**Hand-over after customer visit: 6 inch camlock coupler, female half**

The customer rents out pumps and large hoses for flood water, waste water and diesel transfer. Crews join hoses in mud, with gloves on, often alone. They want the socket half of a cam-and-groove coupling. It stays screwed to a pipe end and locks by hand onto the grooved adapters they already own. Lines are drained before opening, so no valve.

**Must fit**
- Pipe: male 6-8 NPT (ASME B1.20.1), 168.3 mm outside.
- Adapter to A-A-59326, size 6: 175.9 mm outside. Groove: 163.2 mm at its root, radius 11.1 mm, centre 24.6 mm from the nose. I took the groove sizes from used adapters, so treat them as provisional.
- Their stock gasket size: 152.4 x 179.4 x 6.35 mm.

**Targets**
- 5.2 bar working pressure (75 psi, the standard's rating for this size). Tight and undamaged at 10.3 bar on water test.
- Solids pass through: at least 135 mm clear.
- At most 2.5 kg, because one person lifts the hose end.
- At most 250 N by hand on any lever, wet or dry.
- Hoses are dragged when coupled. A snagged lever must not come open.
- Hose clamps sit close behind. When coupled, nothing may reach more than 70 mm past the threaded end.
- -20 to +80 °C, outdoors, in water, sewage and diesel.

**Business**
- 5,000 couplers a year.
- Works cost aim: €45 complete. They buy on price once the pressure rating is met.

Processes and suppliers are open.

**Design reasoning**

## What the water does to the lock

The gasket, squeezed about 0.7 mm (11%), pushes back with roughly 7,040 mm² x 0.11 x 8.6 MPa = 6.7 kN. The area is the whole ring's, somewhat more than the nose covers. This is an estimate, to be measured.

- **Working:** 0.52 MPa over the whole 175.9 mm nose is 12.6 kN. With the gasket that makes 9.7 kN along the axis for each of two cams. The groove's flank leans, so the contact force acts at 49° and is 9.7 / sin 49° = 12.8 kN. This is on the safe side, since the gasket keeps water off part of the nose.
- **Test:** 1.03 MPa over the gasket's 152.4 mm bore is 18.8 kN. With the gasket it is 25.5 kN, so 12.7 kN per cam along the axis and 16.9 kN at the contact. This case governs. Counted over the whole nose, as above, it would be 21 kN, so the water test must prove the pins as well as the body.
- **Hand:** 250 N at the lever's end.

## Choices that set the layout

| Choice | Taken | Rejected, and why |
|---|---|---|
| Levers | Two, opposite | Four would halve the load and hand force per lever, but double the arms, pins, rings and clips. The €45 aim decides. |
| Body metal | Aluminium, about 0.5 litre, 1.3 kg | Cast iron: 0.5 x 7.2 = 3.6 kg, over the limit by itself |
| Body casting | Gravity die | Sand needs more stock and machining per piece. Ordinary pressure die casting traps gas that blisters in the heat treatment this body needs. |
| Shut levers | Lying back along the pipe | Lying toward the adapter, they would be in the way of the other hose |

## Getting the cam over centre

The pivots stand 97.5 mm from the axis and 36 mm above the gasket seat. Each lobe has a 9.5 mm radius, so it fits the 11.1 mm groove. Its centre is thrown 9.1 mm from the pivot.

As the arm comes down, the lobe rides over the groove's lip and squeezes the gasket 0.9 mm at dead centre. Nine degrees further it rests on the flank at 0.7 mm. To open, the arm must squeeze the gasket again, and that holds it shut.

Shut, the lobe stands 6.1 mm into the socket. Raised 120°, the arm's low side clears the bore by 0.7 mm. There is no return spring. With the mouth upward, the arms fall shut unless held, and someone working alone has no hand free for that. The adapter's nose should push the lobes aside as it enters; this has to be tried with gloves on. If it fails, the arms need a catch that keeps them up.

The arm reaches 114 mm from its pivot, so its tip is 38 mm past the threaded end. A hanging ring reaches about 62 mm. A much longer arm would bring the ring to the hose clamps. Only about 21 mm remains between arm and pipe, tight for a glove, so a ring at the tip gives the pull for opening.

## A socket with two holes in its side

The cams need windows through the wall, and these weaken the body just where the pins pull.

- The windows are 18 mm wide at the pivot for a 16 mm arm, with 3 mm corner radii.
- They start 9.6 mm above the gasket recess, on the dry side of the seal.
- Thick bands, 198 mm across, run above and below. Between them the wall thins to 5.7 mm, with six ribs joining the bands.
- A 23 mm sill under each window ties the lugs together and stops the shut arm.
- Each lug is 15 mm thick at the pin: 16.9 kN / 2 / (15 x 12) = 47 MPa mean bearing pressure.

I estimate 150 MPa at the window corners in work, with 12.8 kN on each cam. On test that scales to 150 x 16.9 / 12.8 = 198 MPa. A356 in T6 yields at 165 to 185 MPa, so the corners may yield locally on test; as cast they would yield in work. T6 is therefore a condition of the design. The walls round the windows must also thicken until the corners stay below 165 MPa at 21 kN; as drawn they would see 150 x 21 / 12.8 = 246 MPa. There is 0.7 kg to spare.

## Seal and pipe thread

The gasket lies in a 179.6 mm recess, wider than the 176.6 mm bore, so the bore's edge overlaps it by 1.4 mm a side and keeps it in. Nitrile suits diesel; EPDM would swell.

Hand-tight engagement is 24.3 mm and two wrench turns add 6.4 mm, hence 31 mm of thread. Two turns on a 1:16 taper spread the body by up to 0.40 mm on 166 mm. That would be about 170 MPa if the pipe were rigid. The pipe gives, and I estimate 120 MPa. Fitters must not go further.

## Stopping a snagged arm

As drawn, a wire clip goes through ears on the lugs, across the arm's heel. It lies 13.5 mm from the pivot and has 1 mm of play, so the arm stops after about 4.5°, half way to dead centre.

## Materials and processes

| Piece | Material | Process | What it asks of the shape |
|---|---|---|---|
| Body | A356, T6 | Gravity die cast, turned, drilled and reamed | Lugs, ribs and windows draw sideways; 2° draft on the lugs; a relief behind the thread |
| Cam arm, 2 | Brass CW617N | Hot forged, drilled, lobe milled, pivot reamed, tumbled | Parting at mid-width, 3° draft, 1.5 mm stock on the lobe |
| Pivot pin, 2 | 42CrMo4, quenched and tempered | Turned, knurled, zinc plated, baked | Chamfered ends |
| Pull ring, 2 | Spring steel | Coiled, zinc plated, baked, yellow passivated | Open ends |
| Safety clip, 2 | Spring steel | Bent, zinc plated, baked | One plane, inside radii of 3 mm or more |
| Locking pin, 2 | 42CrMo4, quenched and tempered | Turned, cross-drilled for the clip, zinc plated, baked | Ears with room for it, clear of the shut arm's heel |
| Cord, 2 | Polyester | Cut and tied | An eye on each lug |
| Gasket | Nitrile, softer than 60 Shore A | Compression moulded | Flash at the upper edges, off the sealing faces |

Brass needs no coating that the lobe would rub off. Forging leaves only the lobe and two holes to machine, which serves the cost aim.

The pin is 12 mm. In bending at 16.9 kN it sees about 640 MPa, taking the reactions at mid-lug. The tempered bar yields near 900 MPa; mild steel would bend. At 21 kN an 11 mm pin would see 1,030 MPa and bend too; at 12 mm it is 1,030 x (11 / 12)³ = 790 MPa.

Bar, wire, cord and alloy are bought in, and T6 is done outside. No finished parts are bought.

## Assembly

1. Deburr the body's cut edges by 0.2 to 0.5 mm.
2. Fold the gasket in and work its edge into the recess.
3. Support one lug, hold a bare arm in the window and press the pin in, plain end first, until flush. Repeat opposite.
4. Wind a ring through each arm's eye and hang a locking pin, with its clip, from each lug on its cord. Done last, nothing dangles at the press.
5. Close on a gauge adapter, try the locking pins and clips, test with water.

## Check against the brief

| Target | Verdict |
|---|---|
| Pipe, adapter, gasket | Thread and gasket: met. Socket: met, 0.7 mm diametral clearance. Groove: to be tested on real adapters before dies are cut, since squeeze and hand force depend on it. |
| 5.2 bar working | To be tested. The body has only about 1.1 to 1.2 on yield, and only in T6. |
| Undamaged at 10.3 bar | Missed by estimate: 198 MPa at the window corners against a yield of 165 to 185 MPa, and 246 MPa counted over the whole nose. The walls there must thicken. The pins would see at most 790 MPa against a yield near 900, which is still to be proved. The lobes, flat across their width, meet the round adapter first at mid-width and may dent there. A water test must show whether any of them takes a set. |
| Tight on test | To be tested with the softer gasket. Squeeze is 0.7 mm as drawn, about 0.6 mm after play and give, with little to spare. |
| 135 mm clear | Met: 152 mm, about 150 mm with the gasket bulging |
| 2.5 kg | Met as drawn: body 1.3, arms 0.3, the rest 0.16; about 1.8 kg. The thicker walls, locking pins and cords must stay within the 0.7 kg left. |
| 250 N by hand, wet or dry | Missed with dry cams. Wet or greased, I estimate 205 to 270 N, to be tested. Grease the cams. A softer gasket must bring the dry force below 250 N; its hardness has to be found by trial, it may seal less well, and spares must be as soft. |
| Snagged lever stays shut | Travel: met, 4.5° against 9° to dead centre. Strength: missed; a hard snag can bend the 2 mm wire, and wire thick enough could not be sprung on by hand. A stout locking pin must take its place in the ears, with no more travel, sized for the drag on an arm's tip, which has still to be measured and reaches it about eightfold; the clip then only keeps the pin in. |
| 70 mm behind the end | Met with the arms locked: about 62 mm, rings hanging. Missed with a clip left on its ring, which hangs past the limit, so locking pin and clip must hang on a short cord from their lug, which needs an eye for it, clear of the arm. |
| -20 to +80 °C, fluids | Gasket: within nitrile's usual range; to be tested in the customer's fluids. Metals: not shown. Bare aluminium touching brass can pit in sewage, so a body with its arms must be soaked too, and the body anodised if it pits. |
| €45 | Not costed. Two arms, die casting and near-net forging serve it. All pieces, locking pins and cords included, must be priced at 5,000 a year before dies are ordered. |

The model below still has the old walls, ears and gasket, and no locking pins, cords or eyes on the lugs for them. It can't be released until all of these are changed or added.

design.py (build123d, millimetres) builds the pieces and their assembly, and ends with product, the parts list, where each made piece names the folder of its shop programs. Its other words: bodies: what moves as one, the first standing still; joins: how the copies of a body hold; joints: a tree, each at 0 in the pose drawn; after: joints that move first; holds_by: the pair that keeps a setting, or hand, or load; lifted: off the floor for this move; stops: copies that meet at the end of a range; order: each copy with the way it comes from, and how far; show: about six seconds of the product at work; slack: loose by nature, but captive; along: threaded on before the wire is fixed; yearly: how many are made in a year; spec: the ratings, loads, sizes and flows of such a product.

FILE: design.py
"""Cam and groove coupler, 6 inch, type D: socket to A-A-59326 x female 6-8 NPT."""
from functools import cache
from math import acos, atan, cos, degrees, hypot, radians, sin, tan

from build123d import *


# Body, outside
LENGTH, RIM_SKIM = 100, 0.5  # facing the rim takes the skim off its cast round
BAND_R, WAIST_R = 99, 94
BAND_FOOT, SHOULDER_Z, SHOULDER_ANGLE = 42.5, 36.5, 20
PANEL_TOP, PANEL_TOP_SLOPE = 91.5, 6
PANEL_FOOT, PANEL_FOOT_SLOPE = 52, 3
RIB_W, SEAM_W, SEAM_H = 9, 2, 0.3  # the middle ribs carry the die's seam
RIB_X, RIB_Y = 71, 73  # the four slanted ribs are the corners of a rectangle, so they leave the die sideways
FLATS, ACROSS_FLATS, CORNER_R = 10, 177, 91
FOOT_R, FOOT_ANGLE = 89, 30
DRAFT, CAST_FILLET, CAST_ROUND = 2, 2.5, 1.5

# Lugs and windows
PIVOT_X, PIVOT_Z, PIVOT_D = 97.5, 76, 12
LUG_W, LUG_ROOT = 48, 89
LUG_TIP, LUG_TIP_R = (119.5, 78.5), 5
LUG_TOP_ANGLE, LUG_FOOT_ANGLE = 39, 49
EAR_W, EAR_AT, EAR_R = 34, (121.5, 78.5), 14
CLIP_HOLE_AT, CLIP_HOLE_D = (111, 77), 4
WINDOW_W, WINDOW_FLOOR, WINDOW_DRAFT, WINDOW_R = 18, 56, 1, 3
STOP_W, STOP_TIP, STOP_ANGLE = 23, (104, 54), 42  # the sill that ties both lugs together, and that the shut arm's neck lies on
PLAN_FROM, PLAN_TO = 80, 130  # from inside the bore to beyond the lugs

# Body, inside
BORE_D, MOUTH_CHAMFER = 176.6, 2  # takes the 175.9 adapter of A-A-59326, size 6
SEAT_Z, RECESS_D, RECESS_H = 40, 179.6, 6.6
PASSAGE_D, RELIEF_D, RELIEF_W = 152.4, 166.5, 5

# Thread, 6-8 NPT to ASME B1.20.1; the gauge plane is the body's end face
PITCH_D, THREAD_PITCH, THREAD_TAPER = 165.25, 3.175, 1 / 16
THREAD_H, THREAD_FLAT, THREAD_ANGLE = 0.8 * THREAD_PITCH, 0.12, 60
THREAD_L, THREAD_MOUTH_D = 31, 168.5  # hand tight and two turns of the wrench
THREAD_START, THREAD_TURNS = 45, [(k - 0.5) * THREAD_PITCH for k in range(11)]  # the angle and heights at which the turns start

# Gasket, the standard 6 inch cam and groove size, 60 Shore A
GASKET_ID, GASKET_OD, GASKET_T = 152.4, 179.4, 6.35

# Cam arm, drawn shut: origin on the pivot, x outward, y toward the mouth.
# The adapter's groove is assumed: R11.1, root 163.2, centre 24.6 from the nose
# The lobe squeezes the gasket 0.9 at dead centre. Shut, 9 degrees further, it lies on the groove's flank and squeezes it 0.7
ARM_W, WEB_T, BOSS_T = 16, 6, 8
HUB_R, LOBE_R, LOBE_THROW, LOBE_ANGLE = 8.5, 9.5, 9.1, 230
LOBE_FROM, LOBE_TO, LOBE_STOCK = 288, 135, 1.5  # the milled arc of the lobe
HEEL_X, HEEL_L, HEEL_R = 15, 12, 2  # its top lies under the clip, which stops the arm within 5 degrees of shut
BACK_X, FLANGE_X, WEB_X = 23, 19.5, 8
BACK_ANGLE, KNEE_R = 24, 16
THROAT_ANGLE, THROAT_Y, THROAT_R = 43, -35.5, 5
ARM_L, TIP_ANGLE, TIP_R = 114.5, 24, 6
EYE_AT, EYE_D = (14.5, -97), 7
BOSS_Y, BOSS_R, BOSS_X = -86, 3, 7
FORGE_DRAFT, FORGE_ROUND, FORGE_FILLET = 3, 1, 1.5
POSE, SWING = 43.8, 120

# Pivot pin
PIN_CHAMFER = 1.2
PIN_PLAY, PIN_GRIP, KNURL_L = 0.08, 0.09, 10

# Pull ring
WIRE_D = 2
RING_R, RING_PITCH, RING_WIND = 18.5, 2.3, 960
RING_DROOP, RING_PLAY, RING_WOUND = 13, 0.15, (290, 25)

# Safety clip: the straight leg, then angle, radius and the straight after it for each bend. The first wave opens 2 to pass an ear
CLIP_LEG = 40
CLIP_BENDS = [(235, 7, 7), (-110, 4, 2), (90, 4, 8), (-75, 4, 8)]


def polar(r, angle, centre=(0, 0)):
    return Vector(centre) + Vector(r * cos(radians(angle)), r * sin(radians(angle)))


def slope(angle):
    return tan(radians(angle))


def radius(point):
    return hypot(point.X, point.Y)


def root_r(z):
    """Radius of the thread's root at that height."""
    return (PITCH_D + THREAD_H - z * THREAD_TAPER) / 2


def crest_r(z):
    return root_r(z) - THREAD_H


def wedge(width, draft):
    """Plan of a pair of lugs or a window: so wide at the pivot, and narrower outward by the draft."""
    ends = [(x, width / 2 - (x - PIVOT_X) * slope(draft)) for x in (PLAN_FROM, PLAN_TO)]
    return [(x, -y) for x, y in ends] + ends[::-1]


def panels():
    """The three sunk panels of one half of the body, between bands and ribs."""
    out = BAND_R + 2
    past = (out - WAIST_R) / (BAND_R - WAIST_R)
    top, foot = PANEL_TOP - PANEL_TOP_SLOPE, PANEL_FOOT + PANEL_FOOT_SLOPE
    root = RIB_Y + RIB_X * slope(DRAFT)
    with BuildPart() as sunk:
        with BuildSketch(Plane.YZ):
            Polygon((WAIST_R, foot), (out, foot - past * PANEL_FOOT_SLOPE), (out, top + past * PANEL_TOP_SLOPE), (WAIST_R, top), align=None)
        revolve(axis=Axis.Z, revolution_arc=180)
        with BuildSketch():
            Polygon((0, root), (-RIB_X, RIB_Y), (-RIB_X, -RIB_Y), (0, -root), align=None)
            Rectangle(RIB_W, 2 * out + RIB_W)
        extrude(amount=LENGTH, mode=Mode.SUBTRACT)
        fillet(sunk.edges().filter_by(lambda e: min(map(radius, e.vertices())) < BAND_R), CAST_FILLET)
    return sunk.part


def lugs():
    """One pair of lugs, before the window parts them."""
    x, z = LUG_TIP
    with BuildPart() as pair:
        with BuildSketch(Plane.XZ) as side:
            Polygon((LUG_ROOT, z - (x - LUG_ROOT) * slope(LUG_FOOT_ANGLE)), LUG_TIP, (LUG_ROOT, z + (x - LUG_ROOT) * slope(LUG_TOP_ANGLE)), align=None)
            fillet(side.vertices().sort_by(Axis.X)[-1], LUG_TIP_R)
        extrude(amount=LUG_W, both=True)
        with BuildSketch():
            Polygon(*wedge(LUG_W, DRAFT), align=None)
        extrude(amount=LENGTH - 1, mode=Mode.INTERSECT)
        with BuildPart(mode=Mode.SUBTRACT):  # the step down to the ears
            with BuildSketch(Plane.XZ), Locations(EAR_AT):
                Circle(EAR_R)
            extrude(amount=LUG_W, both=True)
            with BuildSketch():
                Polygon(*wedge(EAR_W, DRAFT), align=None)
            extrude(amount=LENGTH, mode=Mode.SUBTRACT)
        fillet(pair.edges().filter_by(lambda e: e.center().X > WAIST_R and abs(e.center().Y) > 1), CAST_ROUND)
    return pair.part


def stop_pad():
    """Under the window, whose floor and lower slope trim its top"""
    x, z = STOP_TIP
    with BuildPart() as pad:
        with BuildSketch(Plane.XZ):
            Polygon((LUG_ROOT, z - (x - LUG_ROOT) * slope(STOP_ANGLE)), STOP_TIP, (x, PIVOT_Z), (LUG_ROOT, PIVOT_Z), align=None)
        extrude(amount=STOP_W, both=True)
        with BuildSketch():
            Polygon(*wedge(STOP_W, DRAFT), align=None)
        extrude(amount=LENGTH, mode=Mode.INTERSECT)
        fillet(pad.edges().filter_by(lambda e: e.center().X > LUG_ROOT + 1 and e.center().Z < PIVOT_Z - 1), CAST_ROUND)
    return pad.part


def window():
    """The cam's room. The arm's neck stops on its lower slope when shut, and the heel on its roof when raised"""
    pivot = Vector(PIVOT_X, PIVOT_Z)
    throat = pivot + (FLANGE_X, THROAT_Y)
    heel = pivot + polar(HEEL_X, SWING)
    lower = [(throat.X - (z - throat.Y) * slope(THROAT_ANGLE), z) for z in (WINDOW_FLOOR, BAND_FOOT)]
    roof = [(x, heel.Y + (x - heel.X) * slope(SWING - 90)) for x in (PLAN_TO, PLAN_FROM)]
    rise = (PIVOT_X - PLAN_FROM) * slope(WINDOW_DRAFT)
    with BuildPart() as room:
        with BuildSketch(Plane.XZ):
            Polygon((PLAN_FROM, WINDOW_FLOOR + rise), *lower, (PLAN_TO, BAND_FOOT), *roof, align=None)
        extrude(amount=WINDOW_W, both=True)
        with BuildSketch():
            Polygon(*wedge(WINDOW_W, -WINDOW_DRAFT), align=None)
        extrude(amount=2 * LENGTH, mode=Mode.INTERSECT)
        fillet(room.edges().filter_by(Axis.Y, reverse=True).filter_by(lambda e: PLAN_FROM + 1 < e.center().X < PLAN_TO - 1 and e.center().Z > BAND_FOOT + 1), WINDOW_R)
    return room.part


@cache
def body_outside():
    """The body as the two side halves of the die form it, still solid."""
    sunk, pair, pad, room = panels(), lugs(), stop_pad(), window()
    shoulder = BAND_R - (BAND_FOOT - SHOULDER_Z)
    with BuildPart() as body:
        with BuildSketch(Plane.YZ) as profile:
            Polygon((0, SHOULDER_Z - shoulder * slope(SHOULDER_ANGLE)), (shoulder, SHOULDER_Z), (BAND_R, BAND_FOOT), (BAND_R, LENGTH + RIM_SKIM), (0, LENGTH + RIM_SKIM), align=None)
            fillet(profile.vertices().group_by(Axis.X)[-1], CAST_FILLET)
        revolve(axis=Axis.Z)
        with PolarLocations(0, 2):
            add(sunk, mode=Mode.SUBTRACT)
        fillet(body.edges(Select.NEW).filter_by(lambda e: radius(e @ 0.5) > BAND_R - 0.01), CAST_ROUND)
        with BuildSketch():
            RegularPolygon(ACROSS_FLATS / 2, FLATS, major_radius=False, rotation=90)
            Circle(CORNER_R, mode=Mode.INTERSECT)
        extrude(amount=BAND_FOOT)
        fillet(body.edges(Select.NEW), CAST_ROUND)
        with PolarLocations(0, 2):
            add(pair)
        fillet(body.edges(Select.NEW), CAST_ROUND)
        with PolarLocations(0, 2):
            add(pad)
        fillet(body.edges(Select.NEW), CAST_ROUND)
        with PolarLocations(0, 2):
            add(room, mode=Mode.SUBTRACT)
        with BuildSketch(Plane.XY.offset(BAND_FOOT + CAST_FILLET)), PolarLocations(BAND_R - SEAM_H, 2, start_angle=90):
            Ellipse(2 * SEAM_H, SEAM_W / 2)
        extrude(amount=LENGTH - BAND_FOOT - 3 * CAST_FILLET)
    return body.part


def thread_groove():
    """The groove of the pipe thread, along a right-handed helix that narrows toward the seat."""
    cone, depth, start = atan(THREAD_TAPER / 2), THREAD_H + 0.07, THREAD_TURNS[0]
    root, mouth = THREAD_FLAT / 2, THREAD_FLAT / 2 + depth * slope(THREAD_ANGLE / 2)
    helix = Wire([Edge.make_helix(THREAD_PITCH / cos(cone), THREAD_PITCH, root_r(z), (0, 0, z), angle=-degrees(cone)) for z in THREAD_TURNS])
    with BuildPart() as groove:
        with BuildSketch(Plane.XZ), Locations((root_r(start), start)):
            Polygon((0, -root), (0, root), (-depth, mouth), (-depth, -mouth), align=None)
        sweep(path=helix, is_frenet=True, clean=False)
    return groove.part.rotate(Axis.Z, THREAD_START)


def make_body():
    bore, recess, passage, relief, mouth = (d / 2 for d in (BORE_D, RECESS_D, PASSAGE_D, RELIEF_D, THREAD_MOUTH_D))
    lead_in = mouth - crest_r(0)
    outside, groove = body_outside(), thread_groove()
    with BuildPart() as body:
        add(outside)
        with BuildSketch(Plane.XZ):  # all that the lathe takes away
            Polygon((0, 0), (mouth, 0), (crest_r(lead_in), lead_in), (crest_r(THREAD_L), THREAD_L),
                    (relief, THREAD_L), (relief, THREAD_L + RELIEF_W), (passage, THREAD_L + RELIEF_W), (passage, SEAT_Z),
                    (recess, SEAT_Z), (recess, SEAT_Z + RECESS_H), (bore, SEAT_Z + RECESS_H),
                    (bore, LENGTH - MOUTH_CHAMFER), (bore + MOUTH_CHAMFER, LENGTH), (BAND_R, LENGTH), (BAND_R, LENGTH + 1), (0, LENGTH + 1), align=None)
            Polygon((FOOT_R, 0), (BAND_R, 0), (BAND_R, (BAND_R - FOOT_R) * slope(FOOT_ANGLE)), align=None)
        revolve(axis=Axis.Z, mode=Mode.SUBTRACT)
        with BuildSketch(Plane.XZ):
            for (x, z), d in (((PIVOT_X, PIVOT_Z), PIVOT_D), (CLIP_HOLE_AT, CLIP_HOLE_D)):
                with Locations((x, z), (-x, z)):
                    Circle(d / 2)
        extrude(amount=LUG_W, both=True, mode=Mode.SUBTRACT)
        add(groove, mode=Mode.SUBTRACT, clean=False)
    return body.part


def make_gasket():
    with BuildPart() as gasket:
        with BuildSketch():
            Circle(GASKET_OD / 2)
            Circle(GASKET_ID / 2, mode=Mode.SUBTRACT)
        extrude(amount=GASKET_T)
    return gasket.part


@cache
def arm_forging():
    """The arm as forged, parted at z = 0, with stock on the lobe."""
    lobe, lobe_r = polar(LOBE_THROW, LOBE_ANGLE), LOBE_R + LOBE_STOCK
    crown = LOBE_ANGLE - degrees(acos((HUB_R - lobe_r) / LOBE_THROW))
    flange = BACK_X - FLANGE_X
    tip = lambda x, up=0: (x, -ARM_L + up + (x - WEB_X) * slope(TIP_ANGLE))
    throat = lambda y: (FLANGE_X - (y - THROAT_Y) * slope(THROAT_ANGLE), y)
    knee = (BACK_X, -HEEL_L - (BACK_X - HEEL_X) / slope(BACK_ANGLE))
    with BuildPart() as half:
        with BuildSketch() as frame:  # neck, back, bent tip, heel and head
            with BuildLine():
                FilletPolyline(throat(-LOBE_R), throat(THROAT_Y), tip(FLANGE_X, flange + 0.5), tip(WEB_X, flange + 0.5), tip(WEB_X), tip(BACK_X),
                               knee, (HEEL_X, -HEEL_L), (HEEL_X, 0), (HUB_R, 0),
                               radius=[THROAT_R, TIP_R - flange, FORGE_FILLET, FORGE_FILLET, TIP_R, KNEE_R, THROAT_R, HEEL_R])
                hub = CenterArc((0, 0), HUB_R, 0, crown)
                Polyline(hub @ 1, polar(lobe_r, crown, lobe), throat(-LOBE_R))
            make_face()
            with Locations(lobe):
                Circle(lobe_r)
            fillet(frame.vertices().sort_by_distance(throat(-lobe_r - THROAT_R))[0], THROAT_R)
            fillet(frame.vertices().sort_by_distance((HUB_R, 0))[0], HEEL_R)
        extrude(amount=ARM_W / 2, taper=FORGE_DRAFT)
        fillet(half.edges().group_by(Axis.Z)[-1], FORGE_ROUND)
        with BuildSketch():  # the web
            Polygon((WEB_X, -HEEL_L), tip(WEB_X + 2, flange / 2), tip(FLANGE_X + 1, flange / 2), (FLANGE_X + 1, THROAT_Y + THROAT_R), align=None)
        extrude(amount=WEB_T / 2, taper=FORGE_DRAFT)
        for side in (0, -1):  # its free edge, then its root
            fillet(half.edges().filter_by_position(Axis.Z, WEB_T / 2 - 0.1, WEB_T / 2 + 0.1).sort_by(Axis.X)[side], FORGE_FILLET)
        with BuildSketch() as eye:  # the boss round the eye
            with BuildLine():
                brow = RadiusArc((FLANGE_X + 1, EYE_AT[1] + EYE_D / 2), (BOSS_X, BOSS_Y), -2 * EYE_D)
                Polyline(brow @ 1, tip(WEB_X + 1.5, flange / 2), tip(FLANGE_X + 1, flange / 2), brow @ 0)
            make_face()
            fillet(eye.vertices().sort_by(Axis.Y)[-1], BOSS_R)
        boss = extrude(amount=BOSS_T / 2, taper=FORGE_DRAFT, mode=Mode.PRIVATE)
        add(boss.fillet(FORGE_ROUND, boss.edges().group_by(Axis.Z)[-1]))
        mirror(about=Plane.XY)
    return half.part


def lobe_outline():
    """The milled face: out of the throat, round the lobe, and off past the hub."""
    face = CenterArc(polar(LOBE_THROW, LOBE_ANGLE), LOBE_R, LOBE_FROM, LOBE_TO - LOBE_FROM)
    throat = JernArc(face @ 0, -(face % 0), THROAT_R, THROAT_ANGLE + 180 - LOBE_FROM)
    return [throat @ 1 + (throat % 1) * THROAT_R, throat @ 1, face @ 0, face @ 1, face @ 1 + (face % 1) * (LOBE_THROW + THROAT_R)]


def make_cam_arm():
    forging = arm_forging()
    run_in, throat, start, end, run_out = lobe_outline()
    with BuildPart() as arm:
        add(forging)
        with BuildSketch():
            with BuildLine():
                Polyline(end, run_out, (-2 * LOBE_R, run_out.Y), (-2 * LOBE_R, run_in.Y), run_in, throat)
                RadiusArc(throat, start, -THROAT_R)
                RadiusArc(start, end, LOBE_R)
            make_face()
            Circle(PIVOT_D / 2)
            with Locations(EYE_AT):
                Circle(EYE_D / 2)
        extrude(amount=ARM_W, both=True, mode=Mode.SUBTRACT)
    return arm.part


def make_pivot_pin():
    """Along z, centred; the thicker end at +z is knurled and grips in its lug."""
    shank, grip, end = (PIVOT_D - PIN_PLAY) / 2, (PIVOT_D + PIN_GRIP) / 2, LUG_W / 2
    with BuildPart() as pin:
        with BuildSketch(Plane.XZ) as profile:
            Polygon((0, -end), (shank, -end), (shank, end - KNURL_L - 1), (grip, end - KNURL_L), (grip, end), (0, end), align=None)
            chamfer(profile.vertices().filter_by(lambda v: v.X > 0 and abs(v.Y) > end - 1), PIN_CHAMFER)
        revolve(axis=Axis.Z)
    return pin.part


def make_pull_ring():
    """Wound about z, from the wire's lower end on +x."""
    with BuildPart() as ring:
        with BuildLine():
            coil = Helix(RING_PITCH, RING_PITCH * RING_WIND / 360, RING_R)
        with BuildSketch(Plane(coil @ 0, z_dir=coil % 0)):
            Circle(WIRE_D / 2)
        sweep(is_frenet=True)
    return ring.part


def make_safety_clip():
    """The straight leg lies on +x, the loop at the origin."""
    with BuildPart() as clip:
        with BuildLine():
            wire = Line((CLIP_LEG, 0), (0, 0))
            for angle, bend_r, straight in CLIP_BENDS:
                bend = JernArc(wire @ 1, wire % 1, bend_r, -angle)
                wire = Line(bend @ 1, bend @ 1 + (bend % 1) * straight)
        with BuildSketch(Plane.YZ.offset(CLIP_LEG)):
            Circle(WIRE_D / 2)
        sweep()
    return clip.part


def on_arm(turn):
    return Rot(0, 0, turn) * Pos(PIVOT_X, 0, PIVOT_Z) * Rot(90, 0, POSE)


def in_eye(turn):
    wound = RING_WOUND[turn // 180]
    sink = (EYE_D - WIRE_D) / 2 - RING_PLAY + RING_PITCH * wound / 360
    return on_arm(turn) * Pos(EYE_AT) * Rot(0, 0, RING_DROOP - POSE) * Rot(-90, 0, 0) * Pos(-RING_R, 0, -sink) * Rot(0, 0, -wound)


if __name__ == "__main__":
    arm, pin, ring, clip = make_cam_arm(), make_pivot_pin(), make_pull_ring(), make_safety_clip()
    assembly = Compound(children=[
        Location() * make_body(),  # Body-1
        Pos(0, 0, SEAT_Z) * make_gasket(),  # Gasket-1
        *[on_arm(turn) * arm for turn in (0, 180)],  # Cam arm
        *[Pos(x, 0, PIVOT_Z) * Rot(-90, 0, 0) * pin for x in (PIVOT_X, -PIVOT_X)],  # Pivot pin
        *[in_eye(turn) * ring for turn in (0, 180)],  # Pull ring
        Location((141.6, -15.7, 13.4), (-4, 46, -72)) * clip,  # Safety clip-1
        Location((-156.2, -17.4, 17.2), (12, 58, -89)) * clip,  # Safety clip-2
    ])

SIDES = [("right", 1, 0, -1), ("left", 2, 180, 1)]  # name, copy, turn about z, way of the pivot's axis along y
SHUT, RAISED = -POSE, SWING - POSE
PLUMB, CLIP_SLIDE = 90 - RING_DROOP, 80
RATED_BAR, HAND_NEWTONS = 5.2, 250
CAM_NEWTONS, CONTACT_ANGLE = 12800, 49  # on each cam, from the rated pressure and the gasket's squeeze


def both_arms(angle):
    return {f"{side} {joint}": value for side, _, _, way in SIDES for joint, value in (("arm", angle), ("ring", PLUMB - angle), ("clip", way * CLIP_SLIDE))}


product = {
    "name": "Cam and groove coupler, 6 inch, type D",
    "yearly": 5000,
    "pieces": {
        "Body": {"folder": "body", "material": "aluminium A356", "finish": "aluminium"},  # hardened to T6 before turning, which is no step of this shop
        "Gasket": {"folder": "gasket", "material": "rubber NBR", "finish": "black rubber"},
        "Cam arm": {"folder": "cam_arm", "material": "brass CW617N", "finish": "brass"},
        "Pivot pin": {"folder": "pivot_pin", "material": "alloy steel 42CrMo4", "finish": "#66707a zinc steel"},  # bar sold quenched and tempered
        "Pull ring": {"folder": "pull_ring", "material": "spring steel", "finish": "yellow zinc"},
        "Safety clip": {"folder": "safety_clip", "material": "spring steel", "finish": "zinc steel"},
    },
    "bodies": {
        "body": ["Body-1", "Gasket-1", "Pivot pin-1", "Pivot pin-2"],
        **{f"{side} {body}": [f"{piece}-{n}"] for side, n, *_ in SIDES for body, piece in (("arm", "Cam arm"), ("ring", "Pull ring"), ("clip", "Safety clip"))},
    },
    "joins": [[f"Pivot pin-{n}", "Body-1", "press"] for n in (1, 2)],

    "joints": [joint for side, n, turn, way in SIDES for joint in (
        # Alone, an arm swings freely and the body nudges its ring aside. Coupled, the adapter, a separate product, holds it shut past centre
        {"name": f"{side} arm", "type": "hinge", "on": "body", "moves": f"{side} arm", "at": on_arm(turn).position, "axis": [0, way, 0],
         "range": [SHUT, RAISED], "after": {f"{side} ring": PLUMB - SHUT}, "holds_by": "hand", "lifted": True},
        {"name": f"{side} ring", "type": "hinge", "on": f"{side} arm", "moves": f"{side} ring", "at": (on_arm(turn) * Pos(EYE_AT)).position,
         "axis": [0, way, 0], "slack": True, "lifted": True},
        # A clip dangles every way on its ring. To lock a shut arm it is pulled off and pushed through both ears, across the arm's back
        {"name": f"{side} clip", "type": "hinge", "on": f"{side} ring", "moves": f"{side} clip", "at": in_eye(turn).position,
         "axis": in_eye(turn).z_axis.direction, "slack": True, "lifted": True})],
    "stops": [{"joint": f"{side} arm", "at": end, "between": [f"Cam arm-{n}", "Body-1"]} for side, n, *_ in SIDES for end in (SHUT, RAISED)],
    "order": [
        {"put": ["Body-1"]},
        {"put": ["Gasket-1"], "from": [0, 0, 1], "travel": LENGTH - SEAT_Z + 5},  # it goes in folded and opens into its recess
        *[step for side, n, turn, way in SIDES for step in (
            {"put": [f"Cam arm-{n}"], "from": [-way, 0, 0], "travel": 45},
            {"put": [f"Pivot pin-{n}"], "from": [0, 1, 0], "travel": LUG_W + 5})],
        # Rings and clips dangle, so they go on by hand when both pins are pressed home
        *[step for n in (1, 2) for step in (
            {"put": [f"Pull ring-{n}"], "along": f"Cam arm-{n}"},  # wound through the eye like a key ring
            {"put": [f"Safety clip-{n}"], "along": f"Pull ring-{n}"})],
    ],
    "show": [
        {"move": both_arms(RAISED), "seconds": 1.5},
        {"move": both_arms(SHUT), "seconds": 2.5},
        {"move": both_arms(RAISED), "seconds": 2},
    ],

    "spec": {
        "size": [None, 2 * BAND_R, LENGTH],
        "mates": [["Body-1", "NPT 6"]],
        # The wet passage ends at the gasket, where the adapter carries it on; the windows lie on the dry side
        "flows": [{"of": "water", "bar": RATED_BAR, "in": [0, 0, 5], "out": [0, 0, SEAT_Z + GASKET_T], "bore": 150}],
        "loads": [{"in": "Body-1", "bar": RATED_BAR},
                  *[{"on": f"Pivot pin-{n}", "newtons": CAM_NEWTONS, "way": [-way * cos(radians(CONTACT_ANGLE)), 0, sin(radians(CONTACT_ANGLE))],
                     "at": on_arm(turn).position} for side, n, turn, way in SIDES],
                  *[{"on": f"Cam arm-{n}", "newtons": HAND_NEWTONS, "way": -on_arm(turn).x_axis.direction,
                     "at": (on_arm(turn) * Pos(BACK_X, EYE_AT[1])).position} for side, n, turn, way in SIDES]],
    },
}
